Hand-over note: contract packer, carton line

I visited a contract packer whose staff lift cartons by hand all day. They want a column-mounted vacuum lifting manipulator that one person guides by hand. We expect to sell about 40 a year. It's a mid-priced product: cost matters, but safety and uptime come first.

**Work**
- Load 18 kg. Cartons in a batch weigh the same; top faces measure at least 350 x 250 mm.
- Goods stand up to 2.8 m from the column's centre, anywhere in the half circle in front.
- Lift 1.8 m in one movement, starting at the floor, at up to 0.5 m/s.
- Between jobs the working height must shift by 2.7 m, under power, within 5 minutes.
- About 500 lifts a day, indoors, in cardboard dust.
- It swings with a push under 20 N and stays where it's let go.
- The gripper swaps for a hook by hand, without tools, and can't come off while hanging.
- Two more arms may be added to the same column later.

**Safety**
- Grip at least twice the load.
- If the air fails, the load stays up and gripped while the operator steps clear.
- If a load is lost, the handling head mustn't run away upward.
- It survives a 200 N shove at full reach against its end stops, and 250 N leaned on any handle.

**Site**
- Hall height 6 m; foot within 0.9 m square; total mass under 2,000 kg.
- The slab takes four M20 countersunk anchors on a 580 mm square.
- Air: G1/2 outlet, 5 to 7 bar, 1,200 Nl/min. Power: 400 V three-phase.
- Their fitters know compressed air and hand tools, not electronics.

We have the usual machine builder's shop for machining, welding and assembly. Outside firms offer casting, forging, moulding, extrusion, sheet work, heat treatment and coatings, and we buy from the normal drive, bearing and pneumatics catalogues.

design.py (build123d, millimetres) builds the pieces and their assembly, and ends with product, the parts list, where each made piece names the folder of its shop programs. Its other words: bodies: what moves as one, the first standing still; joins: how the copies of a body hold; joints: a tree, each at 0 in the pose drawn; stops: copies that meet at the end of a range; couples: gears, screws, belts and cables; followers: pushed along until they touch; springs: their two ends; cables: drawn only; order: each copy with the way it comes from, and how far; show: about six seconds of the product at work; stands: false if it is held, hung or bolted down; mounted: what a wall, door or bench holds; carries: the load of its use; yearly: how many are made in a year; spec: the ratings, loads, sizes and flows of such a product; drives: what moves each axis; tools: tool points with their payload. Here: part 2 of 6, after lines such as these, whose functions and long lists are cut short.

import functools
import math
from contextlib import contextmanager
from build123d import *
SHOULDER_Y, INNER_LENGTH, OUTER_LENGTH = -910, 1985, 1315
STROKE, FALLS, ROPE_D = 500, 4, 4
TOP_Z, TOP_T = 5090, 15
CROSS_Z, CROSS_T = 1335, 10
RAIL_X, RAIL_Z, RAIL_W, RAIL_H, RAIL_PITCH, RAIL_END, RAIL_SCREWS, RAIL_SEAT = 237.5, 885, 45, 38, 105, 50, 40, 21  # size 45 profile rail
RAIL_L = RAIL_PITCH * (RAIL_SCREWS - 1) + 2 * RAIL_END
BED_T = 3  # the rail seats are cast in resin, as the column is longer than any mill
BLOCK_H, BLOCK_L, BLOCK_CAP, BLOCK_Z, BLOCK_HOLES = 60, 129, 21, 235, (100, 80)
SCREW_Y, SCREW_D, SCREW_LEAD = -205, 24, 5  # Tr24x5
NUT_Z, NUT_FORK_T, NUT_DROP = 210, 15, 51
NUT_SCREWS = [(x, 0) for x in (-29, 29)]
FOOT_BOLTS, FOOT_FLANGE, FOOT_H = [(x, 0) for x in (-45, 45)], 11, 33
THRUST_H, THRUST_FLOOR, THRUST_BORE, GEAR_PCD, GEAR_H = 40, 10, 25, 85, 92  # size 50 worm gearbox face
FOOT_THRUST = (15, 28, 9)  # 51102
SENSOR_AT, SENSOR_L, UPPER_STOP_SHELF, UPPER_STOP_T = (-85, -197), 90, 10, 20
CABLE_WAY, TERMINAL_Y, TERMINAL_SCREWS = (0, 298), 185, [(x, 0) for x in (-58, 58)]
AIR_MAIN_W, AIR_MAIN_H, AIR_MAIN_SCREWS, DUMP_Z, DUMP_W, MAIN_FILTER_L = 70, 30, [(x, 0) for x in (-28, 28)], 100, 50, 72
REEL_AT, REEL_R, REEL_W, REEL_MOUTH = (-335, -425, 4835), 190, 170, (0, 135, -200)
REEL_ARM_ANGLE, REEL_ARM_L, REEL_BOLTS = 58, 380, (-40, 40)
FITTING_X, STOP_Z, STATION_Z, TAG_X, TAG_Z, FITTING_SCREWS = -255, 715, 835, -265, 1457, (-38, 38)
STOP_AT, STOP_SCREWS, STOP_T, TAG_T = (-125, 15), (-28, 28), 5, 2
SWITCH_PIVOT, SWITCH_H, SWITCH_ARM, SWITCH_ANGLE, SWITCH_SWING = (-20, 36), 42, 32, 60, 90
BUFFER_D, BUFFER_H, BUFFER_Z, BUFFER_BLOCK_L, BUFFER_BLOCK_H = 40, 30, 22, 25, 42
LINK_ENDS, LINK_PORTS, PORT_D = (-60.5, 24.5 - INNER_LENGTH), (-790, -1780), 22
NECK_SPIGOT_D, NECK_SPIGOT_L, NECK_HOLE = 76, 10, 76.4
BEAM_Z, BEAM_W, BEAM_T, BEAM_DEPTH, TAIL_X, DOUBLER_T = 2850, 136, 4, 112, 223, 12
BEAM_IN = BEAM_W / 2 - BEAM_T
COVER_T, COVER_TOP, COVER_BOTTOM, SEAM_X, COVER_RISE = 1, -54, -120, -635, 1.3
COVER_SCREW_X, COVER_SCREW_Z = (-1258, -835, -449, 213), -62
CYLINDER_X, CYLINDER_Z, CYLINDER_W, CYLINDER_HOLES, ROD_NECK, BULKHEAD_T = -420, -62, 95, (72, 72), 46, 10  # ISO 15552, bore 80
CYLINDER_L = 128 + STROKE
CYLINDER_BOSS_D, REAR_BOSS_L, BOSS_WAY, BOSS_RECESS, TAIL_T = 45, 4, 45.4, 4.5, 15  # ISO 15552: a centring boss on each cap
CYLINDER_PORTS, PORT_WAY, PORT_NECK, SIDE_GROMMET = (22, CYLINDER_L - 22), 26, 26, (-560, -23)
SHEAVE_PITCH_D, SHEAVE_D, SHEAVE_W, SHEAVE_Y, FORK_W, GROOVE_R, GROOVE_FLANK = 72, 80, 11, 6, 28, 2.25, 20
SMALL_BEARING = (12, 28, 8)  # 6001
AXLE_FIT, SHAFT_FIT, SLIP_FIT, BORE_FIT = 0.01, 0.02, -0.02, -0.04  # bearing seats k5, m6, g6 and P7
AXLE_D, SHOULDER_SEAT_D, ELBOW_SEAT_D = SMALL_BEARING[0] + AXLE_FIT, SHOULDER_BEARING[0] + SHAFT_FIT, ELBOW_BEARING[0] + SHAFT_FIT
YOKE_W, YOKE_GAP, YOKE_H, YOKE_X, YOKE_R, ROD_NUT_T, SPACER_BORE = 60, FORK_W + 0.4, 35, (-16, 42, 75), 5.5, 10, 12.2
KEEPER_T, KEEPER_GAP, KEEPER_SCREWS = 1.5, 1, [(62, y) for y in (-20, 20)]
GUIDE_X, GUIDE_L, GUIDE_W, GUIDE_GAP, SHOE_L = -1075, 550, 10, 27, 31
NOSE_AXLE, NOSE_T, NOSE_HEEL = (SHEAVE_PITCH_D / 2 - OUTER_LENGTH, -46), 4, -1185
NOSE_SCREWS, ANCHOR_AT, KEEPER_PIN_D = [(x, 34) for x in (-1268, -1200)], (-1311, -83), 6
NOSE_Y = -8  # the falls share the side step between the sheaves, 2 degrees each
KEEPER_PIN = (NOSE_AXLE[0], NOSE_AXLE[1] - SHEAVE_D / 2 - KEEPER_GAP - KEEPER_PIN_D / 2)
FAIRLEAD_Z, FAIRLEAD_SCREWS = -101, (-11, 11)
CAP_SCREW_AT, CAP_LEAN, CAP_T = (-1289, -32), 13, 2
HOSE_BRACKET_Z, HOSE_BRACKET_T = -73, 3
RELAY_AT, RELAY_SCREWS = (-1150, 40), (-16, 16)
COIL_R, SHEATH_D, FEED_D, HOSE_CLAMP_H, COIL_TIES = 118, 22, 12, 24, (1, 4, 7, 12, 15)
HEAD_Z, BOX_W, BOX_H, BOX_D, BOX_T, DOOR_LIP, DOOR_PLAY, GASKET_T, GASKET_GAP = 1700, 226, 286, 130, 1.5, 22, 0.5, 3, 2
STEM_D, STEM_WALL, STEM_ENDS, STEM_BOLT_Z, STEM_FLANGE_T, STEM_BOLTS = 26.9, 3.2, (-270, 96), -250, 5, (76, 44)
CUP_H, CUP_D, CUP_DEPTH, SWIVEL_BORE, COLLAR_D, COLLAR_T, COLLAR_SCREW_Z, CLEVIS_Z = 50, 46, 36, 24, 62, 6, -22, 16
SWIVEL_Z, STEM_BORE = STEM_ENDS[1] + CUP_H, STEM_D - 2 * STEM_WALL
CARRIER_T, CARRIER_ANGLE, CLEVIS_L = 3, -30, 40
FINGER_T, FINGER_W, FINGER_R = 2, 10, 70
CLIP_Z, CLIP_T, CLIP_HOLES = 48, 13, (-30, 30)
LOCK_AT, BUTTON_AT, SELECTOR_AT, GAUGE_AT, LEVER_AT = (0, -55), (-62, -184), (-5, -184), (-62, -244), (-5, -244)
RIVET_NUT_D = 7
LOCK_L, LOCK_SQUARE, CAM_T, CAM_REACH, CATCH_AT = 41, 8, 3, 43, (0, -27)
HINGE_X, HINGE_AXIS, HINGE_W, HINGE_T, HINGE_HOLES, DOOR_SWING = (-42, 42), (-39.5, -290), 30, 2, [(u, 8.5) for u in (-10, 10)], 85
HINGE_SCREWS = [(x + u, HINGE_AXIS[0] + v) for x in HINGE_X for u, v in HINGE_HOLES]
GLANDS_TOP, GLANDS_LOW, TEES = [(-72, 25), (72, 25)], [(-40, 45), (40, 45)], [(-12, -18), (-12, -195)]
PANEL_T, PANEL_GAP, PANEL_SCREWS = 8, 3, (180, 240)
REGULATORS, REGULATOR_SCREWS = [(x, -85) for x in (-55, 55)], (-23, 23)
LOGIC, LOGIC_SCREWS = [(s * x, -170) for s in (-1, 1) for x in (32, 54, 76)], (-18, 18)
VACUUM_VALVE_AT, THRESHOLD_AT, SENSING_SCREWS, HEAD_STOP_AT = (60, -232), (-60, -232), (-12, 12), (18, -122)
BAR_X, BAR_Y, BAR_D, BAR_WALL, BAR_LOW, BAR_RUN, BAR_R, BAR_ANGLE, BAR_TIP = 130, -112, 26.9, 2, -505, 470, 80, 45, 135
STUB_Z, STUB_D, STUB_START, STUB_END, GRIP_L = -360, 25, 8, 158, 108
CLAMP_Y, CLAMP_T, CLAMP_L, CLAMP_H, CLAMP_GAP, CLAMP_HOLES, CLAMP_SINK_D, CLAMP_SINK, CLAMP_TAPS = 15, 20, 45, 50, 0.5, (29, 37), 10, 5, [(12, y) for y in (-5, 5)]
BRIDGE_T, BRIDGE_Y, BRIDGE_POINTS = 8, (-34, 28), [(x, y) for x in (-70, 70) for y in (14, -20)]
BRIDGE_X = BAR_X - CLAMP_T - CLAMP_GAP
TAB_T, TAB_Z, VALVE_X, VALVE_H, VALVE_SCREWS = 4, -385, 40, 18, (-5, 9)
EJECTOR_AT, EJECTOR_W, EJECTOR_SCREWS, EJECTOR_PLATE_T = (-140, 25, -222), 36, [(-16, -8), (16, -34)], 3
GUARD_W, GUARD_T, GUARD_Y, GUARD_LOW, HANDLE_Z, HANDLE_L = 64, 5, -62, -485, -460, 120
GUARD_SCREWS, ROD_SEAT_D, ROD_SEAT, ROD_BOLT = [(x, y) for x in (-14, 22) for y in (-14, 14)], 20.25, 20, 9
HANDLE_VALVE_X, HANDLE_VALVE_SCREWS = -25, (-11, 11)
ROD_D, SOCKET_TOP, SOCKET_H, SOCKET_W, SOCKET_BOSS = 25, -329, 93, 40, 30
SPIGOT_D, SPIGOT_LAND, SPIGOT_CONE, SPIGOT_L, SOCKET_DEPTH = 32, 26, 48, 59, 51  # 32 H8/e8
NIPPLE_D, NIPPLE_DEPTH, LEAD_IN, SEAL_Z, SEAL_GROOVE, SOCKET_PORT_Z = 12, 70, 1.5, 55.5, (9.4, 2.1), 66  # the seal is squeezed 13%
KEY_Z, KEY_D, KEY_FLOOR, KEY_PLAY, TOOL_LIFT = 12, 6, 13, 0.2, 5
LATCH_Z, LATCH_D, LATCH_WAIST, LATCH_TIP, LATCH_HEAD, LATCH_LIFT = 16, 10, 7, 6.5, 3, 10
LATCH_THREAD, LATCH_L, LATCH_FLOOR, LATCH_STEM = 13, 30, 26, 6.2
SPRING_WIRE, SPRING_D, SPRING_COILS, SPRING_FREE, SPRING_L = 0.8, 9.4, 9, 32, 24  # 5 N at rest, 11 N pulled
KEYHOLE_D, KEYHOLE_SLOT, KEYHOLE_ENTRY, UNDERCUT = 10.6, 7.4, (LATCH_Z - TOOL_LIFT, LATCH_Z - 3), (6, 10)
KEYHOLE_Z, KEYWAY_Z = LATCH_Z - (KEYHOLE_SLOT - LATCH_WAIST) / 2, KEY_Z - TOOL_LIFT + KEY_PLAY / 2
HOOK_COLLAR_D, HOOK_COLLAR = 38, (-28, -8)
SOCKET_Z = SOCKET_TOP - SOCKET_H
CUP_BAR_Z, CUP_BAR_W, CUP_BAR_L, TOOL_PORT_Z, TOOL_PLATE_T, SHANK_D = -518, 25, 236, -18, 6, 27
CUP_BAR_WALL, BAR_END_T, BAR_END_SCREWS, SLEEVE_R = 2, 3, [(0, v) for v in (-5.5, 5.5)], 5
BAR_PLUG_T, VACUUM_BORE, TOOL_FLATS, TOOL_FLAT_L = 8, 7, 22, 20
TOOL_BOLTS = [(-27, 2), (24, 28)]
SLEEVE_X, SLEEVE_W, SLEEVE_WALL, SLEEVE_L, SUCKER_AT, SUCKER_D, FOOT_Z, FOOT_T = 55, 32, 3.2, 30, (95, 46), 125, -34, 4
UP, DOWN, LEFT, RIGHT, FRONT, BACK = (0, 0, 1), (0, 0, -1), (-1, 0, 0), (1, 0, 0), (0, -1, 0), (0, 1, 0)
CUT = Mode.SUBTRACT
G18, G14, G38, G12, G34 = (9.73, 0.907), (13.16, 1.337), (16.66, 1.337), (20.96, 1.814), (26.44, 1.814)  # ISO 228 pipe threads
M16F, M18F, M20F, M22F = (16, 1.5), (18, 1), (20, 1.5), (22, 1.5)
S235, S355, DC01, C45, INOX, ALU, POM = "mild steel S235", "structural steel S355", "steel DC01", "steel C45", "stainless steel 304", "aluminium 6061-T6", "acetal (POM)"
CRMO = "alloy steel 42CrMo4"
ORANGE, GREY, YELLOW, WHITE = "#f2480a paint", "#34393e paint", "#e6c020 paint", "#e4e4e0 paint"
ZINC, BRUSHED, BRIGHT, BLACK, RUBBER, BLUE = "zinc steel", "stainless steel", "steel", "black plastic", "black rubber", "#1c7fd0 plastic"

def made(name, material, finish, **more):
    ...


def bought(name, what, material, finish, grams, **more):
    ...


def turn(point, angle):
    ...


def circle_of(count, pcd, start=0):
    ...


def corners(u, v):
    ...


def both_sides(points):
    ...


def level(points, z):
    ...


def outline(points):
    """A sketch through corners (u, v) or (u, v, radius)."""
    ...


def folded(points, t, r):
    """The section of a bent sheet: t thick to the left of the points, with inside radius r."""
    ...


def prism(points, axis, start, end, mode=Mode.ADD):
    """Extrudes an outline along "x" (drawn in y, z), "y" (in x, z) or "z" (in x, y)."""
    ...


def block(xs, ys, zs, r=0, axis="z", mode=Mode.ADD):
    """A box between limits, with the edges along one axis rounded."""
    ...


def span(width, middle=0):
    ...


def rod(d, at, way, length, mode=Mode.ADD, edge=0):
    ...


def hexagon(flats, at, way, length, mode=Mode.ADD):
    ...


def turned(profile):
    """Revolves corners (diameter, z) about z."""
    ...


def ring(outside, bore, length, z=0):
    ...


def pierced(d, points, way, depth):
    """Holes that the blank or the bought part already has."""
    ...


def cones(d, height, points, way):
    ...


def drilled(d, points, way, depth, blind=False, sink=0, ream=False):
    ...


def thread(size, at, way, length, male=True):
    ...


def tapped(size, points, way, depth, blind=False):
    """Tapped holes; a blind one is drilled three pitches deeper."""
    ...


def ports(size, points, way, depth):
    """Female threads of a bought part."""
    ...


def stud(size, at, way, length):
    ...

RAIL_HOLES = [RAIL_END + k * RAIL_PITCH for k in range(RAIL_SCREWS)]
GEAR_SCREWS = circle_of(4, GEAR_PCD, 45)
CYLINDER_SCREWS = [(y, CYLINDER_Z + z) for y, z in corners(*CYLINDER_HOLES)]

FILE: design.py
@made("Outer link", S235, ORANGE)
def make_outer_link():
    half = BEAM_W / 2
    with BuildPart() as part:
        prism(folded([(half, -BEAM_DEPTH), (half, 0), (-half, 0), (-half, -BEAM_DEPTH)], BEAM_T, BEAM_T), "x", -OUTER_LENGTH, TAIL_X)
        prism([(TAIL_X, 1), (-1303, 1), (-1303, -10), (-1311, -40, 5), (-1277, -76, 5), (-1180, -76), (-1120, -97), (SEAM_X, -BEAM_DEPTH), (TAIL_X, -BEAM_DEPTH)], "y", -half, half, Mode.INTERSECT)
        pierced(NECK_HOLE, [(0, 0, 0)], DOWN, BEAM_T)
        pierced(6.6, [(x, NOSE_Y + s * y, 0) for x, y in NOSE_SCREWS for s in (-1, 1)], DOWN, BEAM_T)
        pierced(5.5, [(RELAY_AT[0] + u, RELAY_AT[1], 0) for u in RELAY_SCREWS], DOWN, BEAM_T)
        pierced(6.6, [(CAP_SCREW_AT[0], -half, CAP_SCREW_AT[1])], BACK, BEAM_W)
        pierced(5.5, [(COVER_SCREW_X[-1], -half, COVER_SCREW_Z)], BACK, BEAM_W)
        pierced(4, [(x, -half, -38) for x in (-89, 68)], BACK, BEAM_W)
        pierced(PORT_WAY, [(CYLINDER_X + x, half, CYLINDER_Z) for x in CYLINDER_PORTS], FRONT, BEAM_T)
        drilled(PORT_D, [(SIDE_GROMMET[0], half, SIDE_GROMMET[1])], FRONT, BEAM_T)
        for s in (-1, 1):
            tapped(5, [(x, s * half, COVER_SCREW_Z) for x in COVER_SCREW_X[:-1]], (0, -s, 0), BEAM_T)
            drilled(6, [(x, s * half, -12) for x in (181, 213)], (0, -s, 0), BEAM_T)
    return part.part


@made("Neck doubler", S355, ORANGE)
def make_neck_doubler():
    with BuildPart() as part:
        block(span(220), span(2 * BEAM_IN - 16), (-DOUBLER_T, 0), 10)
        pierced(NECK_HOLE, [(0, 0, 0)], DOWN, DOUBLER_T)
    return part.part


def bulkhead_blank(t):
    """A wall across the outer link, with the upper corners open for tubes."""
    prism(both_sides([(BEAM_IN, -BEAM_DEPTH), (BEAM_IN, -26), (48, -26, 3), (48, -BEAM_T)]), "x", 0, t)
    drilled(11, [(0, y, z) for y, z in CYLINDER_SCREWS], RIGHT, t)


@made("Bulkhead", S235, ORANGE)
def make_bulkhead():
    with BuildPart() as part:
        bulkhead_blank(BULKHEAD_T)
        pierced(BOSS_WAY, [(0, 0, CYLINDER_Z)], RIGHT, BULKHEAD_T)
    return part.part


@made("Tail plate", S235, ZINC)
def make_tail_plate():
    with BuildPart() as part:
        bulkhead_blank(TAIL_T)
        pierced(BOSS_WAY, [(0, 0, CYLINDER_Z)], RIGHT, BOSS_RECESS)
        tapped(8, [(TAIL_T, 0, COVER_TOP)], LEFT, TAIL_T - BOSS_RECESS)
        for s in (-1, 1):
            tapped(5, [(COVER_SCREW_X[-1] - CYLINDER_X - CYLINDER_L, s * BEAM_IN, COVER_SCREW_Z)], (0, -s, 0), 10, blind=True)
    return part.part


@made("Guide bar", S235, ORANGE)
def make_guide_bar():
    with BuildPart() as part:
        block((0, GUIDE_L), span(GUIDE_W), span(GUIDE_W))
    return part.part


@made("Yoke", ALU, "aluminium")
def make_yoke():
    with BuildPart() as part:
        block(YOKE_X[::2], span(YOKE_W), span(YOKE_H))
        block((-50, YOKE_X[1]), span(YOKE_GAP), span(YOKE_H), YOKE_R, mode=CUT)
        drilled(SMALL_BEARING[0], [(0, -YOKE_W / 2, 0)], BACK, YOKE_W, ream=True)
        tapped(M20F, [(YOKE_X[2], 0, 0)], LEFT, YOKE_X[2] - YOKE_X[1])
        drilled(5.5, level(KEEPER_SCREWS, YOKE_H / 2), DOWN, YOKE_H)
    return part.part


@made("Rope keeper", DC01, ZINC)
def make_rope_keeper():  # one over and one under the moving sheaves keep a slack rope in its grooves
    foot, roof, riser = YOKE_H / 2, SHEAVE_D / 2 + KEEPER_GAP, YOKE_X[1]
    with BuildPart() as part:
        prism(folded([(-10, roof), (riser, roof), (riser, foot), (YOKE_X[2] - 4, foot)], KEEPER_T, KEEPER_T), "y", *span(YOKE_W - 6))
        pierced(5.5, level(KEEPER_SCREWS, foot), UP, KEEPER_T)
    return part.part


@made("Sheave", POM, "white plastic")
def make_sheave():
    half, root, seat, floor = SHEAVE_W / 2, SHEAVE_PITCH_D - ROPE_D, SMALL_BEARING[1] + 2 * BORE_FIT, -SMALL_BEARING[2] / 2
    foot = GROOVE_R * math.tan(math.radians(45 - GROOVE_FLANK / 2))
    mouth = foot + (SHEAVE_D - root) / 2 * math.tan(math.radians(GROOVE_FLANK))
    with BuildPart() as part:
        turned([(seat - 4, -half), (SHEAVE_D - 1, -half), (SHEAVE_D, 0.5 - half), (SHEAVE_D, -mouth), (root, -foot, GROOVE_R), (root, foot, GROOVE_R), (SHEAVE_D, mouth),
                (SHEAVE_D, half - 0.5), (SHEAVE_D - 1, half), (seat + 1, half), (seat, half - 0.5), (seat, floor), (seat - 4, floor)])
    return part.part


@made("Sheave spacer", ALU, "aluminium")
def make_sheave_spacer():
    half = SHEAVE_Y - SMALL_BEARING[2] / 2
    with BuildPart() as part:
        turned([(SPACER_BORE, -half), (16, -half), (16, half), (SPACER_BORE, half)])
    return part.part


def axle_profile(length):
    d, half = AXLE_D, length / 2
    return [(0, -half), (d - 1, -half), (d, 0.5 - half), (d, half - 0.5), (d - 1, half), (0, half)]


@made("Block axle", C45, BRIGHT)
def make_block_axle():
    with BuildPart() as part:
        turned(axle_profile(YOKE_W + 40))
    return part.part


@made("Nose axle", C45, BRIGHT)
def make_nose_axle():
    with BuildPart() as part:
        turned(axle_profile(FORK_W + 2 * NOSE_T))
        for s in (-1, 1):
            tapped(6, [(0, 0, s * (FORK_W / 2 + NOSE_T))], (0, 0, -s), 10, blind=True)
    return part.part


@made("Guide shoe", POM, "white plastic")
def make_guide_shoe():
    d, bore = GUIDE_GAP - 1.4, AXLE_D - 0.09
    with BuildPart() as part:
        turned([(bore + 1, 0), (d - 1, 0), (d, 0.5), (d, SHOE_L), (bore, SHOE_L), (bore, 0.5)])
    return part.part


def nose_cheek(side):
    inner, outer = FORK_W / 2, FORK_W / 2 + NOSE_T
    section = [(side * y, z, r) for y, z, r in folded([(50, -BEAM_T), (inner, -BEAM_T), (inner, -114)], NOSE_T, NOSE_T)]
    across = lambda points: [(x, side * outer, z) for x, z in points]
    with BuildPart() as part:
        prism(section, "x", -1334, NOSE_HEEL)
        prism([(NOSE_HEEL, 0), (-1290, 0), (-1290, -22), (-1308, -42, 5), (-1312, -70, 5), (-1334, -76, 5), (-1334, -114, 6), (-1282, -114, 6), (NOSE_HEEL, -40, 10)], "y", -60, 60, Mode.INTERSECT)
        pierced(6.6, [(x, side * y, -BEAM_T) for x, y in NOSE_SCREWS], DOWN, NOSE_T)
        pierced(5.5, across([(u - OUTER_LENGTH, FAIRLEAD_Z) for u in FAIRLEAD_SCREWS]), (0, -side, 0), NOSE_T)
        pierced(8.4, across([ANCHOR_AT]), (0, -side, 0), NOSE_T)
        drilled(SMALL_BEARING[0] + 0.2, across([NOSE_AXLE]), (0, -side, 0), NOSE_T)
        drilled(KEEPER_PIN_D, across([KEEPER_PIN]), (0, -side, 0), NOSE_T)
    return part.part


@made("Near nose cheek", S235, ZINC)
def make_near_nose_cheek():
    return nose_cheek(-1)


@made("Far nose cheek", S235, ZINC)
def make_far_nose_cheek():
    return nose_cheek(1)


@made("Fairlead", POM, BLACK)
def make_fairlead():
    with BuildPart() as part:
        block(span(35), span(FORK_W), span(20))
        drilled(ROPE_D + 3, [(0, -SHEAVE_Y, -10)], UP, 20, sink=12)
        drilled(5.5, [(u, -FORK_W / 2, 0) for u in FAIRLEAD_SCREWS], BACK, FORK_W)
    return part.part


@made("Hose bracket", S235, ZINC)
def make_hose_bracket():
    cheek, clamp = -FORK_W / 2 - NOSE_T, -SHEAVE_Y - COIL_R
    with BuildPart() as part:
        prism(folded([(cheek, FAIRLEAD_Z - 11), (cheek, HOSE_BRACKET_Z), (clamp - 14, HOSE_BRACKET_Z)], HOSE_BRACKET_T, HOSE_BRACKET_T), "x", -24, 20)
        block((-24, 20), (clamp - 14, 0), (-150, 0), 5, mode=Mode.INTERSECT)
        pierced(5.5, [(u, cheek, FAIRLEAD_Z) for u in FAIRLEAD_SCREWS], FRONT, HOSE_BRACKET_T)
        pierced(6.6, [(0, clamp, HOSE_BRACKET_Z)], DOWN, HOSE_BRACKET_T)
    return part.part


@made("Nose cap", INOX, BRUSHED)
def make_nose_cap():
    with BuildPart() as part:
        prism(folded([(10, BEAM_IN), (-34, BEAM_IN), (-34, -BEAM_IN), (10, -BEAM_IN)], CAP_T, CAP_T), "z", -20, 26)
        prism([(-35, -20), (-10, -20), (10, -10, 3), (10, 12, 3), (-24, 18), (-24, 26), (-35, 26)], "y", -BEAM_IN, BEAM_IN, Mode.INTERSECT)
        pierced(6.6, [(0, -BEAM_IN, 0)], BACK, 2 * BEAM_IN)
    return part.part


def on_cover(points, rise):
    """Points of the link's side, as they lie on a cover that rises from the seam."""
    return [turn((p[0] - SEAM_X, p[1] - COVER_BOTTOM, *p[2:]), rise) for p in points]


def cover(side, screws, rise, ports_at=()):
    half = BEAM_W / 2 + COVER_T
    with BuildPart() as part:
        prism(folded([(-half, 80), (-half, 0), (half, 0), (half, 80)], COVER_T, 2 * COVER_T), "x", -700, 900)
        prism(side, "y", -half, half, Mode.INTERSECT)
        pierced(5.5, [(x, -half, z) for x, z in on_cover([(x, COVER_SCREW_Z) for x in screws], rise)], BACK, 2 * half)
        for x, z in on_cover([(CYLINDER_X + x, CYLINDER_Z) for x in ports_at], rise):
            block(span(PORT_WAY, x), (0, half), (z - PORT_WAY / 2, 100), 8, "y", CUT)
    return part.part


@made("Rear cover", INOX, BRUSHED)
def make_rear_cover():
    length, height = TAIL_X - SEAM_X, COVER_TOP - COVER_BOTTOM
    return cover([(0.5, -1), (length, -1), (length, height, 3), (0.5, height)], COVER_SCREW_X[2:], 0, CYLINDER_PORTS)


@made("Front cover", INOX, BRUSHED)
def make_front_cover():
    rim = [(SEAM_X - 0.5, COVER_TOP), (-1189, COVER_TOP, 3), (-1189, -88, 17), (-1225, -88, 17), (-1225, COVER_TOP, 3), (-1267, COVER_TOP, 3), (-1267, -72, 3)]
    return cover([(-619, 5), (-619, -1), (-0.5, -1), (-0.5, 5), *on_cover(rim, COVER_RISE)], COVER_SCREW_X[:2], COVER_RISE)


# ---- Swivel and control head


@made("Swivel pin", C45, ZINC)
def make_swivel_pin():
    seat, low, top = SMALL_BEARING[0], 0.5 - 2 * SMALL_BEARING[2], CLEVIS_Z + 17
    with BuildPart() as part:
        turned([(0, -30), (8, -30), (10, -29), (10, low - 3), (7.8, low - 3), (7.8, low), (seat - 1, low), (seat, low + 0.5), (seat, 0), (16, 0), (16, COLLAR_T),
                (7.8, COLLAR_T), (7.8, COLLAR_T + 3), (10, COLLAR_T + 3), (10, top - 1), (8, top), (0, top)])
        thread(10, (0, 0, -30), UP, 27 + low)
        thread(10, (0, 0, top), DOWN, top - COLLAR_T - 3)
    return part.part


@made("Swivel cup", S355, ORANGE)
def make_swivel_cup():
    seat, floor = SMALL_BEARING[1] + BORE_FIT / 2, -2 * SMALL_BEARING[2]
    with BuildPart() as part:
        turned([(0, -CUP_H), (50, -CUP_H), (54, 2 - CUP_H), (54, 7 - CUP_H), (CUP_D - 0.1, 13 - CUP_H), (CUP_D - 0.1, -1), (CUP_D - 2, 0),
                (seat + 1, 0), (seat, -0.5), (seat, floor), (SWIVEL_BORE, floor), (SWIVEL_BORE, -CUP_DEPTH), (0, -CUP_DEPTH)])
        for s in (-1, 1):
            tapped(6, [(s * CUP_D / 2, 0, COLLAR_SCREW_Z)], (-s, 0, 0), 12)
    return part.part


@made("Swivel collar", S355, ZINC)
def make_swivel_collar():
    with BuildPart() as part:
        turned([(CUP_D + 1, -29), (COLLAR_D - 1, -29), (COLLAR_D, -28.5), (COLLAR_D, COLLAR_T - 0.5), (COLLAR_D - 1, COLLAR_T), (SWIVEL_BORE, COLLAR_T), (SWIVEL_BORE, 0), (CUP_D, 0), (CUP_D, -28.5)])
        for s in (-1, 1):
            drilled(6.4, [(s * COLLAR_D / 2, 0, COLLAR_SCREW_Z)], (-s, 0, 0), 9)
    return part.part


@made("Coil carrier", S235, ZINC)
def make_coil_carrier():
    with BuildPart() as part:
        block(span(2 * COIL_R + 24), span(24), (0, CARRIER_T), 6)
        rod(50, (0, 0, 0), UP, CARRIER_T)
        pierced(26, [(0, 0, 0)], UP, CARRIER_T)
        pierced(6.6, [(s * COIL_R, 0, 0) for s in (-1, 1)], UP, CARRIER_T)
        pierced(5.5, [(-FINGER_R, 0, 0)], UP, CARRIER_T)
    return part.part


@made("Swivel finger", DC01, ZINC)
def make_swivel_finger():  # its tab keys it to the clevis; it stops the head before the coil winds up
    with BuildPart() as part:
        prism(folded([(FINGER_R + 5, FINGER_T), (-10.2, FINGER_T), (-10.2, 26)], FINGER_T, FINGER_T), "y", *span(20))
        prism([(-15, -10), (10, -10), (40, -FINGER_W / 2), (FINGER_R + 5, -FINGER_W / 2, 2), (FINGER_R + 5, FINGER_W / 2, 2), (40, FINGER_W / 2), (10, 10), (-15, 10)], "z", 0, 26, Mode.INTERSECT)
        drilled(10.2, [(0, 0, 0)], UP, FINGER_T)
    return part.part


@made("Stem", S235, ORANGE)
def make_stem():
    with BuildPart() as part:
        ring(STEM_D, STEM_BORE, STEM_ENDS[1] - STEM_ENDS[0], STEM_ENDS[0])
        drilled(8.2, [(0, -STEM_D / 2, STEM_BOLT_Z)], BACK, STEM_D)
        drilled(RIVET_NUT_D, [(0, STEM_D / 2, CLIP_Z)], FRONT, STEM_WALL + 1)
    return part.part


@made("Stem flange", S235, ORANGE)
def make_stem_flange():
    with BuildPart() as part:
        block(span(100), span(68), (0, STEM_FLANGE_T), 8)
        pierced(STEM_D + 0.3, [(0, 0, 0)], UP, STEM_FLANGE_T)
        pierced(6.6, level(corners(*STEM_BOLTS), 0), UP, STEM_FLANGE_T)
        tapped(6, [(*CATCH_AT, STEM_FLANGE_T)], DOWN, STEM_FLANGE_T)  # for the screw behind which the door's cam locks
    return part.part


@made("Tube clip", POM, BLACK)
def make_tube_clip():
    with BuildPart() as part:
        block(span(84), (0, CLIP_T), span(20))
        drilled(5.5, [(0, 0, 0)], BACK, CLIP_T)
        drilled(10, [(x, 0, 0) for x in CLIP_HOLES], BACK, CLIP_T)
    return part.part


def pan(width, height, floor, rim):
    """A sheet pan across y: its floor's outside lies at y = floor, its four walls end at y = rim."""
    for axis, half, length, middle in (("z", width / 2, height, (0, -BOX_H / 2)), ("x", height / 2, width, (-BOX_H / 2, 0))):
        line = [(middle[0] - half, rim), (middle[0] - half, floor), (middle[0] + half, floor), (middle[0] + half, rim)]
        section = folded(line if rim > floor else line[::-1], BOX_T, BOX_T)
        prism(section if axis == "z" else [(v, u, r) for u, v, r in section], axis, *span(length - 2 * BOX_T - 0.6, middle[1]))
    for x, z in corners(width, height):
        block(span(6 * BOX_T, x), span(6 * BOX_T, floor), span(6 * BOX_T, z - BOX_H / 2), mode=CUT)  # corner relief


PANEL_POINTS = [(x, z - BOX_H / 2) for x, z in corners(*PANEL_SCREWS)]
VALVE_POINTS = [(x, z + v) for x, z in LOGIC for v in LOGIC_SCREWS]
REGULATOR_POINTS = [(x + u, z) for x, z in REGULATORS for u in REGULATOR_SCREWS]
SENSING_POINTS = [(x + u, z) for x, z in (VACUUM_VALVE_AT, THRESHOLD_AT) for u in SENSING_SCREWS]


@made("Control box", DC01, ORANGE)
def make_control_box():
    with BuildPart() as part:
        pan(BOX_W, BOX_H, BOX_D / 2, BOX_T + GASKET_GAP - BOX_D / 2)
        pierced(STEM_D + 0.6, [(0, 0, 0)], DOWN, BOX_T)
        pierced(6.6, level([*corners(*STEM_BOLTS), CATCH_AT], 0), DOWN, BOX_T)
        pierced(22.5, level(GLANDS_TOP, 0) + level(GLANDS_LOW, BOX_T - BOX_H), DOWN, BOX_T)
        pierced(ROD_D + 0.4, [(0, 0, -BOX_H)], UP, BOX_T)
        pierced(6.6, level(BRIDGE_POINTS, -BOX_H), UP, BOX_T)
        drilled(5.4, level(HINGE_SCREWS, -BOX_H), UP, BOX_T)
        pierced(22.5, [(BOX_W / 2, *HEAD_STOP_AT)], LEFT, BOX_T)
        pierced(16.5, [(-BOX_W / 2, y, z) for y, z in TEES], RIGHT, BOX_T)
        pierced(5.5, [(x, BOX_D / 2, z) for x, z in PANEL_POINTS], FRONT, BOX_T)
    return part.part


@made("Door", DC01, ORANGE)
def make_door():
    """Folds down between the handlebars, to lay the two balance regulators open."""
    face = -BOX_D / 2
    with BuildPart() as part:
        pan(BOX_W + 2 * (BOX_T + DOOR_PLAY), BOX_H + 2 * (BOX_T + 2 * DOOR_PLAY), face, face + DOOR_LIP)
        pierced(22.5, [(x, face, z) for x, z in (LOCK_AT, BUTTON_AT, SELECTOR_AT, GAUGE_AT, LEVER_AT)], BACK, BOX_T)  # IEC 60947-5-1 panel holes
    return part.part


@made("Lock cam", S235, ZINC)
def make_lock_cam():
    with BuildPart() as part:
        block(span(20), (-10, CAM_REACH), (-CAM_T, 0), 5)
        block(span(LOCK_SQUARE + 0.2), span(LOCK_SQUARE + 0.2), (-CAM_T, 0), mode=CUT)
    return part.part


@made("Door gasket", "foam", "black foam")
def make_door_gasket():
    with BuildPart() as part:
        block(span(BOX_W), span(BOX_H), (0, GASKET_T), 2)
        block(span(BOX_W - 18), span(BOX_H - 18), (0, GASKET_T), 3, mode=CUT)
    return part.part


@made("Valve panel", ALU, "aluminium")
def make_valve_panel():
    with BuildPart() as part:
        block(span(200), span(260, -BOX_H / 2), (0, PANEL_T), 5)
        tapped(5, level(PANEL_POINTS, 0), UP, PANEL_T)
        tapped(4, level(VALVE_POINTS + REGULATOR_POINTS + SENSING_POINTS, PANEL_T), DOWN, PANEL_T)
    return part.part


@made("Handle bridge", S355, ZINC)
def make_handle_bridge():
    """Takes the handlebars' forces past the box, into the drop rod."""
    low, shoulder, (front, rear), (near, far) = STUB_Z - CLAMP_H / 2 - 2, -BOX_H - 24, BRIDGE_Y, span(CLAMP_L + 3, CLAMP_Y)
    with BuildPart() as part:
        prism(folded([(BRIDGE_X, low), (BRIDGE_X, -BOX_H), (-BRIDGE_X, -BOX_H), (-BRIDGE_X, low)], BRIDGE_T, 1.5 * BRIDGE_T), "y", front, far)
        prism([(rear, 1 - BOX_H), (front, 1 - BOX_H), (front, shoulder), (near, STUB_Z + 20), (near, low, 4), (far, low, 4), (far, STUB_Z + 30), (rear, shoulder)], "x", -BRIDGE_X, BRIDGE_X, Mode.INTERSECT)
        for x in HINGE_X:
            block(span(HINGE_W + 2, x), (front - 10, front + 11), (-BOX_H - BRIDGE_T, -BOX_H), 2, mode=CUT)
        pierced(ROD_D + 0.3, [(0, 0, -BOX_H)], DOWN, BRIDGE_T)
        drilled(6.6, level(BRIDGE_POINTS, -BOX_H), DOWN, BRIDGE_T)
        for s in (-1, 1):
            drilled(5.5, [(s * BRIDGE_X, CLAMP_Y + y, STUB_Z + z) for y, z in corners(*CLAMP_HOLES)], (-s, 0, 0), BRIDGE_T)
    return part.part


@made("Clamp half", ALU, "aluminium")
def make_clamp_half():
    back = CLAMP_GAP + CLAMP_T
    with BuildPart() as part:
        block((CLAMP_GAP, back), span(CLAMP_L), span(CLAMP_H))
        rod(STUB_D, (0, -CLAMP_L / 2, 0), BACK, CLAMP_L, CUT)
        drilled(5.5, [(back, y, z) for y, z in corners(*CLAMP_HOLES)], LEFT, CLAMP_T)
        pierced(CLAMP_SINK_D, [(back, y, z) for y, z in corners(*CLAMP_HOLES)], LEFT, CLAMP_SINK)
        tapped(4, level(CLAMP_TAPS, CLAMP_H / 2), DOWN, 9, blind=True)
    return part.part


BAR_KNEE = Pos(0, BAR_R, BAR_RUN) * Rot(-BAR_ANGLE, 0, 0) * Pos(0, -BAR_R, 0)  # where the bend ends


@made("Handlebar", S235, ORANGE)
def make_handlebar():
    with BuildPart() as part:
        with BuildLine():
            Line((0, 0, 0), (0, 0, BAR_RUN))
            TangentArc((0, 0, BAR_RUN), BAR_KNEE.position, tangent=UP)
            Line(BAR_KNEE.position, (BAR_KNEE * Pos(0, 0, BAR_TIP)).position)
        with BuildSketch():
            Circle(BAR_D / 2)
            Circle(BAR_D / 2 - BAR_WALL, mode=CUT)
        sweep()
    return part.part


@made("Handlebar stub", S355, ORANGE)
def make_handlebar_stub():
    with BuildPart() as part:
        rod(STUB_D, (0, STUB_START, 0), BACK, STUB_END - STUB_START)
        rod(STUB_D - 2 * BAR_WALL, (0, 0, 0), BACK, STUB_END, CUT)
        rod(BAR_D, (0, 0, -STUB_D), UP, 2 * STUB_D, CUT)
    return part.part


@made("Valve tab", S235, ORANGE)
def make_valve_tab():
    with BuildPart() as part:
        prism([(0, -9), (24, -9), (28, -13), (VALVE_X + 12, -13, 3), (VALVE_X + 12, 17, 3), (28, 17), (22, 9), (0, 9)], "z", *span(TAB_T))
        rod(BAR_D, (0, 0, -TAB_T), UP, 2 * TAB_T, CUT)
        pierced(4.5, [(VALVE_X, y, -TAB_T / 2) for y in VALVE_SCREWS], UP, TAB_T)
    return part.part


@made("Ejector bracket", S235, ORANGE)
def make_ejector_bracket():
    wall, rise, y = EJECTOR_AT[0] + BAR_X - EJECTOR_W / 2 - EJECTOR_PLATE_T, EJECTOR_AT[2] - STUB_Z - CLAMP_H / 2, EJECTOR_AT[1] - CLAMP_Y
    with BuildPart() as part:
        prism(folded([(wall, rise + 2), (wall, 0), (-3, 0)], EJECTOR_PLATE_T, EJECTOR_PLATE_T), "y", -40, 33)
        block((-50, 0), (-40, 33), (-20, rise + 2), 4, "x", Mode.INTERSECT)
        pierced(4.5, [(-u, v, 0) for u, v in CLAMP_TAPS], UP, EJECTOR_PLATE_T)
        pierced(4.5, [(wall, y + u, rise + v) for u, v in EJECTOR_SCREWS], RIGHT, EJECTOR_PLATE_T)
    return part.part


# ---- Coupling and vacuum tool


@made("Drop rod", S355, ZINC)
def make_drop_rod():
    """Its origin is the shoulder on the guard; a cross bolt holds each end."""
    zero = SOCKET_TOP + GUARD_T
    step, plug, low = STEM_ENDS[0] - zero, STEM_BORE - 0.4, 1 - ROD_SEAT - GUARD_T
    with BuildPart() as part:
        turned([(0, low), (plug - 2, low), (plug, low + 1), (plug, 0), (ROD_D, 0), (ROD_D, step), (plug, step), (plug, step + 39), (plug - 2, step + 40), (0, step + 40)])
        drilled(8.2, [(0, -plug / 2, STEM_BOLT_Z - zero)], BACK, plug)
        drilled(8.2, [(-plug / 2, 0, -GUARD_T - ROD_BOLT)], RIGHT, plug)
    return part.part

@made("Coupling socket", S355, ZINC)
def make_coupling_socket():
    half = SOCKET_W / 2
    with BuildPart() as part:
        block((-half, SOCKET_BOSS), (-SOCKET_BOSS, half), (0, SOCKET_H))
        for d, floor in ((SPIGOT_D, SOCKET_DEPTH), (NIPPLE_D, NIPPLE_DEPTH)):
            pierced(d, [(0, 0, 0)], UP, floor - 1)
            pierced(d - 0.5, [(0, 0, 0)], UP, floor)
        cones(SPIGOT_D + 2 * LEAD_IN, SPIGOT_D / 2 + LEAD_IN, [(0, 0, 0)], UP)
        cones(NIPPLE_D + 2 * LEAD_IN, (NIPPLE_D / 2 + LEAD_IN) / math.tan(math.radians(30)), [(0, 0, SOCKET_DEPTH)], UP)
        pierced(ROD_SEAT_D, [(0, 0, SOCKET_H)], DOWN, ROD_SEAT)
        drilled(8.5, [(-half, 0, SOCKET_H - ROD_BOLT)], RIGHT, half + SOCKET_BOSS)
        tapped(5, level(GUARD_SCREWS, SOCKET_H), DOWN, 10, blind=True)
        drilled(KEY_D, [(0, -SOCKET_BOSS, KEY_Z)], BACK, SOCKET_BOSS - KEY_FLOOR, ream=True)
        tapped(M16F, [(SOCKET_BOSS, 0, LATCH_Z)], LEFT, SOCKET_BOSS - 13)
        tapped(G18, [(-half, 0, SOCKET_PORT_Z)], RIGHT, 7, blind=True)
        drilled(6, [(-half, 0, SOCKET_PORT_Z)], RIGHT, half - 3)
    return part.part


@made("Latch body", C45, "blackened steel")
def make_latch_body():
    """From hexagon bar; its origin lies on the socket's side."""
    d, relief, bore = M16F[0], M16F[0] - 2.3, LATCH_STEM + 0.3
    with BuildPart() as part:
        turned([(LATCH_D, -LATCH_THREAD), (d - 2, -LATCH_THREAD), (d, 1 - LATCH_THREAD), (d, -3), (relief, -3), (relief, 0), (22, 0), (22, LATCH_L - 1.5), (19, LATCH_L),
                (bore, LATCH_L), (bore, LATCH_FLOOR), (LATCH_D - 0.3, LATCH_FLOOR), (LATCH_D - 0.3, LATCH_FLOOR - 2), (LATCH_D, LATCH_FLOOR - 2)])
        hexagon(19, (0, 0, -LATCH_THREAD), UP, LATCH_THREAD + LATCH_L, Mode.INTERSECT)
        thread(M16F, (0, 0, -LATCH_THREAD), UP, LATCH_THREAD - 3)
    return part.part


@made("Latch pin", CRMO, "blackened steel")
def make_latch_pin():
    """The tool hangs on its waist, with its head caught behind the keyhole: it can be pulled only while the tool is lifted."""
    d, tip, seat, stop, top = LATCH_D - 0.05, LATCH_TIP - SOCKET_BOSS, LATCH_FLOOR - SPRING_L, LATCH_FLOOR - LATCH_LIFT, LATCH_L + 11
    with BuildPart() as part:
        turned([(0, tip), (d - 4, tip), (d, tip + 1), (d, tip + LATCH_HEAD), (LATCH_WAIST, tip + LATCH_HEAD), (LATCH_WAIST, tip + LATCH_LIFT), (d, tip + LATCH_LIFT), (d, seat), (7.5, seat), (7.5, stop),
                (LATCH_STEM, stop), (LATCH_STEM, LATCH_L), (3.8, LATCH_L), (3.8, LATCH_L + 2.5), (5, LATCH_L + 2.5), (5, top - 0.6), (3.8, top), (0, top)])
        thread(5, (0, 0, top), DOWN, top - LATCH_L - 2.5)
    return part.part


@made("Latch spring", INOX, BRUSHED)
def make_latch_spring():
    with BuildPart() as part:
        ring(SPRING_D, SPRING_D - 2 * SPRING_WIRE, SPRING_L)
    return part.part


@made("Guard", INOX, BRUSHED)
def make_guard():
    with BuildPart() as part:
        prism(folded([(SOCKET_W / 2 + 3, GUARD_T), (GUARD_Y, GUARD_T), (GUARD_Y, GUARD_LOW - SOCKET_TOP)], GUARD_T, 16), "x", *span(GUARD_W))
        block(span(GUARD_W), (-70, 30), (GUARD_LOW - SOCKET_TOP, 30), 6, "y", Mode.INTERSECT)
        pierced(STEM_BORE, [(0, 0, 0)], UP, GUARD_T)
        pierced(5.5, level(GUARD_SCREWS, 0), UP, GUARD_T)
        tapped(4, [(HANDLE_VALVE_X, GUARD_Y, HANDLE_Z - SOCKET_TOP + v) for v in HANDLE_VALVE_SCREWS], BACK, GUARD_T)
    return part.part


@made("Short handle", INOX, BRUSHED)
def make_short_handle():
    with BuildPart() as part:
        ring(BAR_D, BAR_D - 2 * BAR_WALL, HANDLE_L)
    return part.part


def spigot(foot, centre):
    """A tool's half of the coupling. Its cone finds the socket and pushes the latch pin aside; its keyway lets it in one way round only."""
    fit, nipple, (root, width), keyway = SPIGOT_D - 0.06, NIPPLE_D - 0.25, SEAL_GROOVE, KEY_D + KEY_PLAY
    low, high = span(width, SEAL_Z)
    slot = lambda xs, d, first, last: block(xs, span(d), (first - d / 2, last + d / 2), d / 2, "x", CUT)
    turned([*foot, (fit, SPIGOT_LAND), (nipple, SPIGOT_CONE), (nipple, low), (root, low), (root, high), (nipple, high), (nipple, SPIGOT_L - 1.5), (nipple - 1.5, SPIGOT_L), *centre])
    block(span(keyway), (-SPIGOT_D, -KEY_FLOOR), (KEYWAY_Z - keyway / 2, SPIGOT_CONE), keyway / 2, "y", CUT)
    slot((UNDERCUT[0], SPIGOT_D), KEYHOLE_D, *KEYHOLE_ENTRY)
    slot((UNDERCUT[0], SPIGOT_D), KEYHOLE_SLOT, KEYHOLE_ENTRY[0], KEYHOLE_Z)
    slot(UNDERCUT, KEYHOLE_D, KEYHOLE_ENTRY[0], KEYHOLE_Z)


@made("Tool spigot", S355, ZINC)
def make_tool_spigot():
    """Carries the tool and leads the vacuum down to it; the fittings seal on two flats."""
    low = CUP_BAR_Z + CUP_BAR_W / 2 - SOCKET_Z
    with BuildPart() as part:
        spigot([(0, low), (SHANK_D, low), (SHANK_D, -2), (SPIGOT_D - 0.06, 0)], [(VACUUM_BORE, SPIGOT_L), (VACUUM_BORE, TOOL_PORT_Z), (0, TOOL_PORT_Z - 0.3 * VACUUM_BORE)])
        for s in (-1, 1):
            block(sorted((s * TOOL_FLATS / 2, s * SHANK_D)), span(SHANK_D), span(TOOL_FLAT_L, TOOL_PORT_Z), mode=CUT)
        tapped(G18, [(-TOOL_FLATS / 2, 0, TOOL_PORT_Z)], RIGHT, TOOL_FLATS)
    return part.part


@made("Hook spigot", S355, ZINC)
def make_hook_spigot():  # its blind nipple shuts the vacuum line
    low, top = HOOK_COLLAR
    with BuildPart() as part:
        spigot([(0, low), (HOOK_COLLAR_D - 4, low), (HOOK_COLLAR_D, low + 2), (HOOK_COLLAR_D, top), (SPIGOT_D - 0.06, top)], [(0, SPIGOT_L)])
        tapped(10, [(0, 0, low)], UP, 18, blind=True)
    return part.part


@made("Tool plate", S235, ZINC)
def make_tool_plate():
    with BuildPart() as part:
        prism([(-40, -30, 6), (24, -30, 6), (36, 10, 6), (36, 45, 6), (-18, 45, 6), (-40, 28, 6)], "z", *span(TOOL_PLATE_T))
        block(span(CUP_BAR_W + 0.3), span(CUP_BAR_W + 0.3), span(TOOL_PLATE_T), 3, mode=CUT)
        pierced(8.4, level(TOOL_BOLTS, -TOOL_PLATE_T / 2), UP, TOOL_PLATE_T)
    return part.part


@made("Cup bar", S235, ZINC)
def make_cup_bar():
    with BuildPart() as part:
        block(span(CUP_BAR_L), span(CUP_BAR_W), span(CUP_BAR_W), 2 * CUP_BAR_WALL, "x")
        block(span(CUP_BAR_L), span(CUP_BAR_W - 2 * CUP_BAR_WALL), span(CUP_BAR_W - 2 * CUP_BAR_WALL), CUP_BAR_WALL, "x", CUT)
    return part.part


@made("Bar end", S235, ZINC)
def make_bar_end():
    with BuildPart() as part:
        block(span(36), span(40), (0, BAR_END_T), 4)
        pierced(5.5, level(BAR_END_SCREWS, 0), UP, BAR_END_T)
    return part.part


@made("Bar plug", S235, ZINC)
def make_bar_plug():
    side = CUP_BAR_W - 2 * CUP_BAR_WALL - 0.4
    with BuildPart() as part:
        block(span(side), span(side), (-BAR_PLUG_T, 0), 3)
        tapped(5, level(BAR_END_SCREWS, 0), DOWN, BAR_PLUG_T)
    return part.part


@made("Cup sleeve", S235, ZINC)
def make_cup_sleeve():
    with BuildPart() as part:
        block(span(SLEEVE_L), span(SLEEVE_W), span(SLEEVE_W), SLEEVE_R, "x")
        block(span(SLEEVE_L), span(SLEEVE_W - 2 * SLEEVE_WALL), span(SLEEVE_W - 2 * SLEEVE_WALL), SLEEVE_R - SLEEVE_WALL, "x", CUT)
        drilled(6.5, [(0, 0, SLEEVE_W / 2)], DOWN, SLEEVE_WALL)
    return part.part


@made("Cup bracket", S235, ZINC)
def make_cup_bracket():
    x, y = SUCKER_AT[0] - SLEEVE_X, SUCKER_AT[1]
    with BuildPart() as part:
        prism(folded([(-8, 11), (-8, FOOT_Z), (x + 18, FOOT_Z)], FOOT_T, FOOT_T), "y", SLEEVE_W / 2, y + 18)
        block((-30, x + 18), (SLEEVE_W / 2, y + 18), span(100), 10, mode=Mode.INTERSECT)
        pierced(16.5, [(x, y, FOOT_Z)], UP, FOOT_T)
    return part.part


# ---- Bought parts: column

GUIDE, LEAD_SCREW, GEARMOTOR = "ball guide block HGW45HC, light preload Z0, with end caps and wipers", "lead screw Tr24x5 with machined ends, key, bronze nut and safety nut", "worm gear motor with brake, thermal protector and 20 N m torque limiter, size 50 with 16 mm bush, 10:1, 400 V 0.75 kW"
FOOT_BEARING, THRUST_BEARING, REEL = "flange bearing unit UCFL202", "thrust ball bearing 51104", "spring hose reel 10 mm x 15 m with ratchet and swivel bracket"
TERMINAL_GLANDS = [((x, 35, 65), BACK) for x in (-28, 0, 28)] + [((-48, 0, 65), LEFT), ((48, 0, 65), RIGHT), ((0, 35, 30), BACK)]  # three for the motors, three for 24 V
STOP_STATION, LEVER_SWITCH, FOOT_THRUST_BEARING = "emergency stop station, 2 NC contacts 24 V 3 A", "roller-lever limit switch with return spring, 24 V 3 A", "thrust ball bearing 51102"


def rail_section(play=0):
    half = RAIL_W / 2 + play
    return both_sides([(half, 0), (half, -12), (half - 6, -18), (half - 6, -23), (half, -29), (half, -35 - play), (half - 3, -RAIL_H - play)])


@bought("Rail", "profile rail HGR45", "steel", "#c9ccd2 steel", 43600)
def make_rail():
    with BuildPart() as part:
        prism(rail_section(), "z", 0, RAIL_L)
        pierced(14, [(0, 0, z) for z in RAIL_HOLES], FRONT, RAIL_H)
        pierced(20, [(0, -RAIL_SEAT, z) for z in RAIL_HOLES], FRONT, RAIL_H)
    return part.part


@bought("Rail bed", "steel-filled epoxy levelling resin", "epoxy resin", GREY, 950)
def make_rail_bed():  # a face's two beds are cast together against one levelled straightedge frame
    with BuildPart() as part:
        block(span(RAIL_W), (-BED_T, 0), (0, RAIL_L))
        pierced(14, [(0, 0, z) for z in RAIL_HOLES], FRONT, BED_T)
    return part.part


@bought("Guide block", GUIDE, "steel", BRIGHT, 3550)
def make_guide_block():
    with BuildPart() as part:
        prism(both_sides([(43, -9.5), (43, -34), (47, -38), (60, -38), (60, -BLOCK_H)]), "z", *span(BLOCK_L))
        prism(rail_section(0.04), "z", *span(BLOCK_L), CUT)
        ports(12, [(x, -BLOCK_H, z) for x, z in corners(*BLOCK_HOLES)], BACK, 26)
    return part.part


@bought("Block end caps", GUIDE, POM, "#1f7a56 plastic", 170)
def make_block_end_caps():
    with BuildPart() as part:
        for s in (-1, 1):
            block(span(85), (1.5 - BLOCK_H, -7.5), span(BLOCK_CAP, s * (BLOCK_L + BLOCK_CAP) / 2), 4)
        block(span(66), (-9.5, -7.5), span(BLOCK_L))  # side wipers
        prism(rail_section(0.3), "z", *span(BLOCK_L + 2 * BLOCK_CAP), CUT)
    return part.part


@bought("Lead screw", LEAD_SCREW, "steel", "blackened steel", 11200)
def make_lead_screw():
    seat, low = TOP_Z + TOP_T + THRUST_FLOOR - CROSS_Z, -CROSS_T - FOOT_THRUST[2] - 8
    with BuildPart() as part:
        turned([(0, low), (15, low), (15, FOOT_H + 2), (SCREW_D, FOOT_H + 2), (SCREW_D, seat - 14), (20, seat - 14), (20, seat + 20), (16, seat + 20), (16, seat + 118), (0, seat + 118)])
        block((0, 9.5), span(5), (seat + 45, seat + 105))
        thread((20, 1), (0, 0, seat + 20), DOWN, 11)
        thread((15, 1), (0, 0, low), UP, 10)
    return part.part


@bought("Drive nut", LEAD_SCREW, "phosphor bronze", "bronze", 520)
def make_drive_nut():
    with BuildPart() as part:
        block(span(78), span(46), (-12, 0), 20)
        rod(36, (0, 0, 0), UP, 45)
        pierced(SCREW_D + 0.1, [(0, 0, -12)], UP, 57)
        pierced(9, level(NUT_SCREWS, 0), DOWN, 12)
        block(span(16), span(32), (-12, -5), mode=CUT)
    return part.part


@bought("Safety nut", LEAD_SCREW, "phosphor bronze", "bronze", 190)
def make_safety_nut():  # two dogs keep it from turning
    with BuildPart() as part:
        rod(36, (0, 0, -NUT_DROP), UP, NUT_DROP - 16)
        block(span(16), span(32), (-16, -8))
        pierced(SCREW_D + 0.1, [(0, 0, 0)], DOWN, NUT_DROP)
    return part.part


@bought("Foot bearing", FOOT_BEARING, "cast iron", GREY, 370)
def make_foot_bearing():
    with BuildPart() as part:
        prism([(78, 0, 11), (0, 33, 28), (-78, 0, 11), (0, -33, 28)], "z", 0, FOOT_FLANGE)
        rod(56, (0, 0, 0), UP, FOOT_H, edge=5)
        pierced(28, [(0, 0, 0)], UP, FOOT_H)
        pierced(40.1, [(0, 0, 7.95)], UP, 14.1)
        pierced(11, level(FOOT_BOLTS, 0), UP, FOOT_FLANGE)
    return part.part


@bought("Foot bearing ring", FOOT_BEARING, "steel", BRIGHT, 110)
def make_foot_bearing_ring():
    with BuildPart() as part:
        ring(26, 15, FOOT_H - 3, 2)
        ring(40, 15, 14, 8)
    return part.part


@bought("Thrust housing washer", THRUST_BEARING, "steel", BRIGHT, 20)
def make_thrust_housing_washer():
    with BuildPart() as part:
        ring(35, 21, 5)
    return part.part


@bought("Thrust shaft washer", THRUST_BEARING, "steel", BRIGHT, 20)
def make_thrust_shaft_washer():
    with BuildPart() as part:
        ring(34.8, 20, 5, 5)
    return part.part


@bought("Foot housing washer", FOOT_THRUST_BEARING, "steel", BRIGHT, 11)
def make_foot_housing_washer():  # holds the screw down if the carriage is driven onto something
    bore, outside, height = FOOT_THRUST
    with BuildPart() as part:
        ring(outside, bore + 1, height / 2)
    return part.part


@bought("Foot shaft washer", FOOT_THRUST_BEARING, "steel", BRIGHT, 11)
def make_foot_shaft_washer():
    bore, outside, height = FOOT_THRUST
    with BuildPart() as part:
        ring(outside - 0.2, bore, height / 2, height / 2)
    return part.part


def locknut(size, outside, height):
    with BuildPart() as part:
        turned([(0, 0), (outside - 6, 0), (outside, 2), (outside, height), (0, height)])
        with PolarLocations(outside / 2, 4):
            Box(5, 6, 3 * height, mode=CUT)
        ports(size, [(0, 0, 0)], UP, height)
    return part.part


@bought("Screw locknut", "self-locking slotted nut KM4, M20x1", "steel", BRIGHT, 20)
def make_screw_locknut():
    return locknut((20, 1), 32, 6)


@bought("Foot locknut", "self-locking slotted nut KM2, M15x1", "steel", BRIGHT, 10)
def make_foot_locknut():
    return locknut((15, 1), 25, 5)


@bought("Gearmotor", GEARMOTOR, "aluminium", "#3f6c9c paint", 15500)
def make_gearmotor():
    worm = (-50, GEAR_H / 2)
    with BuildPart() as part:
        block(span(120), (-84, 60), (0, GEAR_H), 22)
        rod(69.9, (0, 0, 0), DOWN, 3)
        rod(70, (50, *worm), RIGHT, 25)
        rod(120, (72, *worm), RIGHT, 16)
        rod(132, (88, *worm), RIGHT, 180)
        rod(138, (250, *worm), RIGHT, 100, edge=14)
        block((110, 200), span(90, worm[0]), (95, 150), 8)
        pierced(40.1, [(0, 0, -3)], UP, GEAR_H + 3)
        pierced(76, [(0, 0, 29.95)], UP, 32.1)
        ports(8, level(GEAR_SCREWS, 0), UP, 18)
    return part.part


@bought("Gearmotor output", GEARMOTOR, "steel", BRIGHT, 1500)
def make_gearmotor_output():
    with BuildPart() as part:
        ring(40, 16, GEAR_H)
        ring(75, 16, 32, 30)
        block((0, 10), span(5), (0, GEAR_H), mode=CUT)
    return part.part


@bought("Limit switch", "inductive limit switch M18x1, flush, range 8, 24 V 0.2 A", "brass", "dark grey plastic", 70)
def make_limit_switch():
    with BuildPart() as part:
        stud(M18F, (0, 0, 0), DOWN, SENSOR_L)
    return part.part


@bought("Switch nut", "lock nut M18x1", "brass", "nickel", 8)
def make_switch_nut():
    return thin_nut(M18F, 24, 4)


@bought("Earth lug", "ring terminal M6 for 4 mm2", "copper", "nickel", 2)
def make_earth_lug():
    with BuildPart() as part:
        ring(13, 6.4, 1)
        block(span(5), (5, 20), (0, 1))
        rod(5.5, (0, 10, 3), BACK, 10)
    return part.part


@bought("Air manifold", "three-way air distributor, inlet G1/2, outlets G3/8, 10 bar", "aluminium", "aluminium", 280)
def make_air_manifold():
    with BuildPart() as part:
        prism(circle_of(6, AIR_MAIN_W / math.cos(math.pi / 6)), "z", 0, AIR_MAIN_H)
        ports(G12, [(0, 0, AIR_MAIN_H)], DOWN, 24)
        pierced(6.6, level(AIR_MAIN_SCREWS, 0), UP, AIR_MAIN_H)
        for angle in (0, 120, 240):
            ports(G38, [turn((0, -AIR_MAIN_W / 2, 13), angle)], turn(BACK, angle), 12)
            pierced(12, [(0, 0, 13)], turn(FRONT, angle), AIR_MAIN_W / 2)
    return part.part


@bought("Dump valve", "3/2 solenoid dump valve G1/2 with silencer, 24 V 2 W, 10 bar", "aluminium", "aluminium", 520)
def make_dump_valve():  # without current it shuts the main and vents the hoses
    half = DUMP_W / 2
    with BuildPart() as part:
        stud(G12, (0, 0, 0), DOWN, 11)
        hexagon(27, (0, 0, 0), UP, DUMP_Z)
        block(span(DUMP_W), span(DUMP_W), span(DUMP_W, DUMP_Z), 4)
        block(span(30), (half, half + 40), span(30, DUMP_Z), 3, "y")
        rod(26, (half, 0, DUMP_Z), RIGHT, 50, edge=3)
        ports(G12, [(-half, 0, DUMP_Z)], RIGHT, 14)
        pierced(13, [(-half, 0, DUMP_Z)], RIGHT, half + 8)
        pierced(12, [(0, 0, -11)], UP, DUMP_Z + 11)
    return part.part


@bought("Main filter", "air filter and water trap G1/2 with automatic drain, 10 bar", "aluminium", "#dcdcd6 paint", 450)
def make_main_filter():
    with BuildPart() as part:
        stud(G12, (0, 0, 0), RIGHT, 11)
        hexagon(27, (0, 0, 0), LEFT, 12)
        block((-MAIN_FILTER_L, -12), span(60), span(50), 8)
        rod(52, (-42, 0, -25), DOWN, 80, edge=8)
        rod(14, (-42, 0, -105), DOWN, 12)
        ports(G12, [(-MAIN_FILTER_L, 0, 0)], RIGHT, 16)
        pierced(13, [(11, 0, 0)], LEFT, MAIN_FILTER_L)
    return part.part


@bought("Buffer", "polyurethane buffer 40 x 30 with M8 stud", "TPU", RUBBER, 65)
def make_buffer():
    with BuildPart() as part:
        rod(BUFFER_D, (0, 0, 0), UP, BUFFER_H, edge=2)
        stud(8, (0, 0, 0), DOWN, 12)
    return part.part


@bought("Hose reel", REEL, "PP", "#e8ae12 plastic", 7000)
def make_hose_reel():
    half, (_, y, z) = REEL_W / 2, REEL_MOUTH
    side = [(half, 0), (half, 128), (half - 5, 132), (half - 14, REEL_R, 45), (1.5, REEL_R), (1.5, REEL_R - 3)]
    with BuildPart() as part:
        revolve(outline(both_sides(side)), Axis.X)
        prism([(REEL_R + 2, 20), (y + 45, z - 12, 12), (y - 60, z + 14, 12), (40, -60)], "x", *span(112))
        block(span(64), span(56, y), (z - 20, z + 25), 8, mode=CUT)
        for s in (-1, 1):
            pierced(8, [(s * 56, y + u, z + 30) for u in (-20, 20)], (-s, 0, 0), 4)
    return part.part


@bought("Reel bracket", REEL, "steel", "black paint", 1300)
def make_reel_bracket():
    half, top = REEL_W / 2, TOP_Z + TOP_T - REEL_AT[2]
    with BuildPart() as part:
        prism(folded([(-half, 0), (-half, top - 42), (half, top - 42), (half, 0)], 5, 10), "y", *span(40))
        for s in (-1, 1):
            rod(160, (s * half, 0, 0), (s, 0, 0), 3)
        rod(30, (0, 0, top - 38), UP, 34)
        prism([turn((x, y, 8), REEL_ARM_ANGLE) for x, y in ((-56, -25), (56, -25), (56, 25), (-56, 25))], "z", top - 10, top)
        ports(10, [turn((x, 0, top), REEL_ARM_ANGLE) for x in REEL_BOLTS], DOWN, 10)
    return part.part


@bought("Terminal box", "terminal box with keyed 32-pole socket, 400 V 16 A", "aluminium", GREY, 900)
def make_terminal_box():
    with BuildPart() as part:
        block(span(132), span(40), (0, 6), 5)
        block(span(96), span(70), (0, 90), 6)
        block(span(70), span(44), (90, 105), 4)
        block(span(62), span(36), (93, 105), 2, mode=CUT)
        block(span(86), span(60), (6, 86), 3, mode=CUT)
        block(span(40), span(20), (6, 75))  # terminals
        block(span(72), (6, 10), (6, 75))
        pierced(12, [(0, 0, 86)], UP, 7)
        pierced(6.6, level(TERMINAL_SCREWS, 0), UP, 6)
        for point, way in TERMINAL_GLANDS:
            ports(M22F, [point], tuple(-Vector(way)), 5)
    return part.part


@bought("Stop station", STOP_STATION, "PC", BLACK, 120)
def make_stop_station():
    with BuildPart() as part:
        block(span(54), span(76), (0, 36), 18)
        pierced(4.5, [(0, v, 0) for v in STOP_SCREWS], UP, 36)
        pierced(8, [(0, v, 6) for v in STOP_SCREWS], UP, 30)
    return part.part


@bought("Stop button", STOP_STATION, "PC", "#d01818 plastic", 20)
def make_stop_button():
    with BuildPart() as part:
        turned([(0, 36), (24, 36), (24, 44), (40, 44), (40, 54, 6), (0, 54)])
    return part.part


def stop_lug(d, z):
    """A lug along +y on a shaft that makes a quarter turn."""
    block(span(3), (0, d / 2 + 2), (z, z + 5))


def lug_room(d, z, at=(0, 0), angle=0):
    """The room in which the lug turns, anticlockwise from the angle."""
    reach = d / 2 + 2.5
    room = [turn(p, angle) for p in ((1.5, -1.5), (1.5, reach), (-reach, reach, reach), (-reach, -1.5))]
    prism([(at[0] + x, at[1] + y, *r) for x, y, *r in room], "z", z - 0.05, z + 5.05, CUT)


@bought("Lower limit switch", LEVER_SWITCH, "zinc", "#d8d8d8 plastic", 150)
def make_lower_limit_switch():
    with BuildPart() as part:
        block((-30, 8), span(90), (0, 4), 3)
        block((-30, -7), span(90), (4, 30), 3)
        block((-27, -10), (-40, 18), (30, 32), 3)
        rod(18, (*SWITCH_PIVOT, 30), UP, SWITCH_H - 30, edge=1.5)
        pierced(8.1, [(*SWITCH_PIVOT, SWITCH_H)], DOWN, 16)
        lug_room(8, SWITCH_H - 12, SWITCH_PIVOT, SWITCH_ANGLE - 90 - SWITCH_SWING)
        pierced(5.5, [(0, v, 0) for v in FITTING_SCREWS], UP, 4)
    return part.part


@bought("Switch lever", LEVER_SWITCH, "steel", ZINC, 25)
def make_switch_lever():
    """The end cap of the lowest guide block presses its roller, 19 before the carriage's stop."""
    with BuildPart() as part:
        rod(8, (0, 0, SWITCH_H - 15), UP, 21)
        stop_lug(8, SWITCH_H - 12)
        block(span(12), (-6, SWITCH_ARM + 6), (SWITCH_H + 1, SWITCH_H + 4), 6)
        rod(17, (0, SWITCH_ARM, SWITCH_H + 4), UP, 7, edge=1)
    return part.part
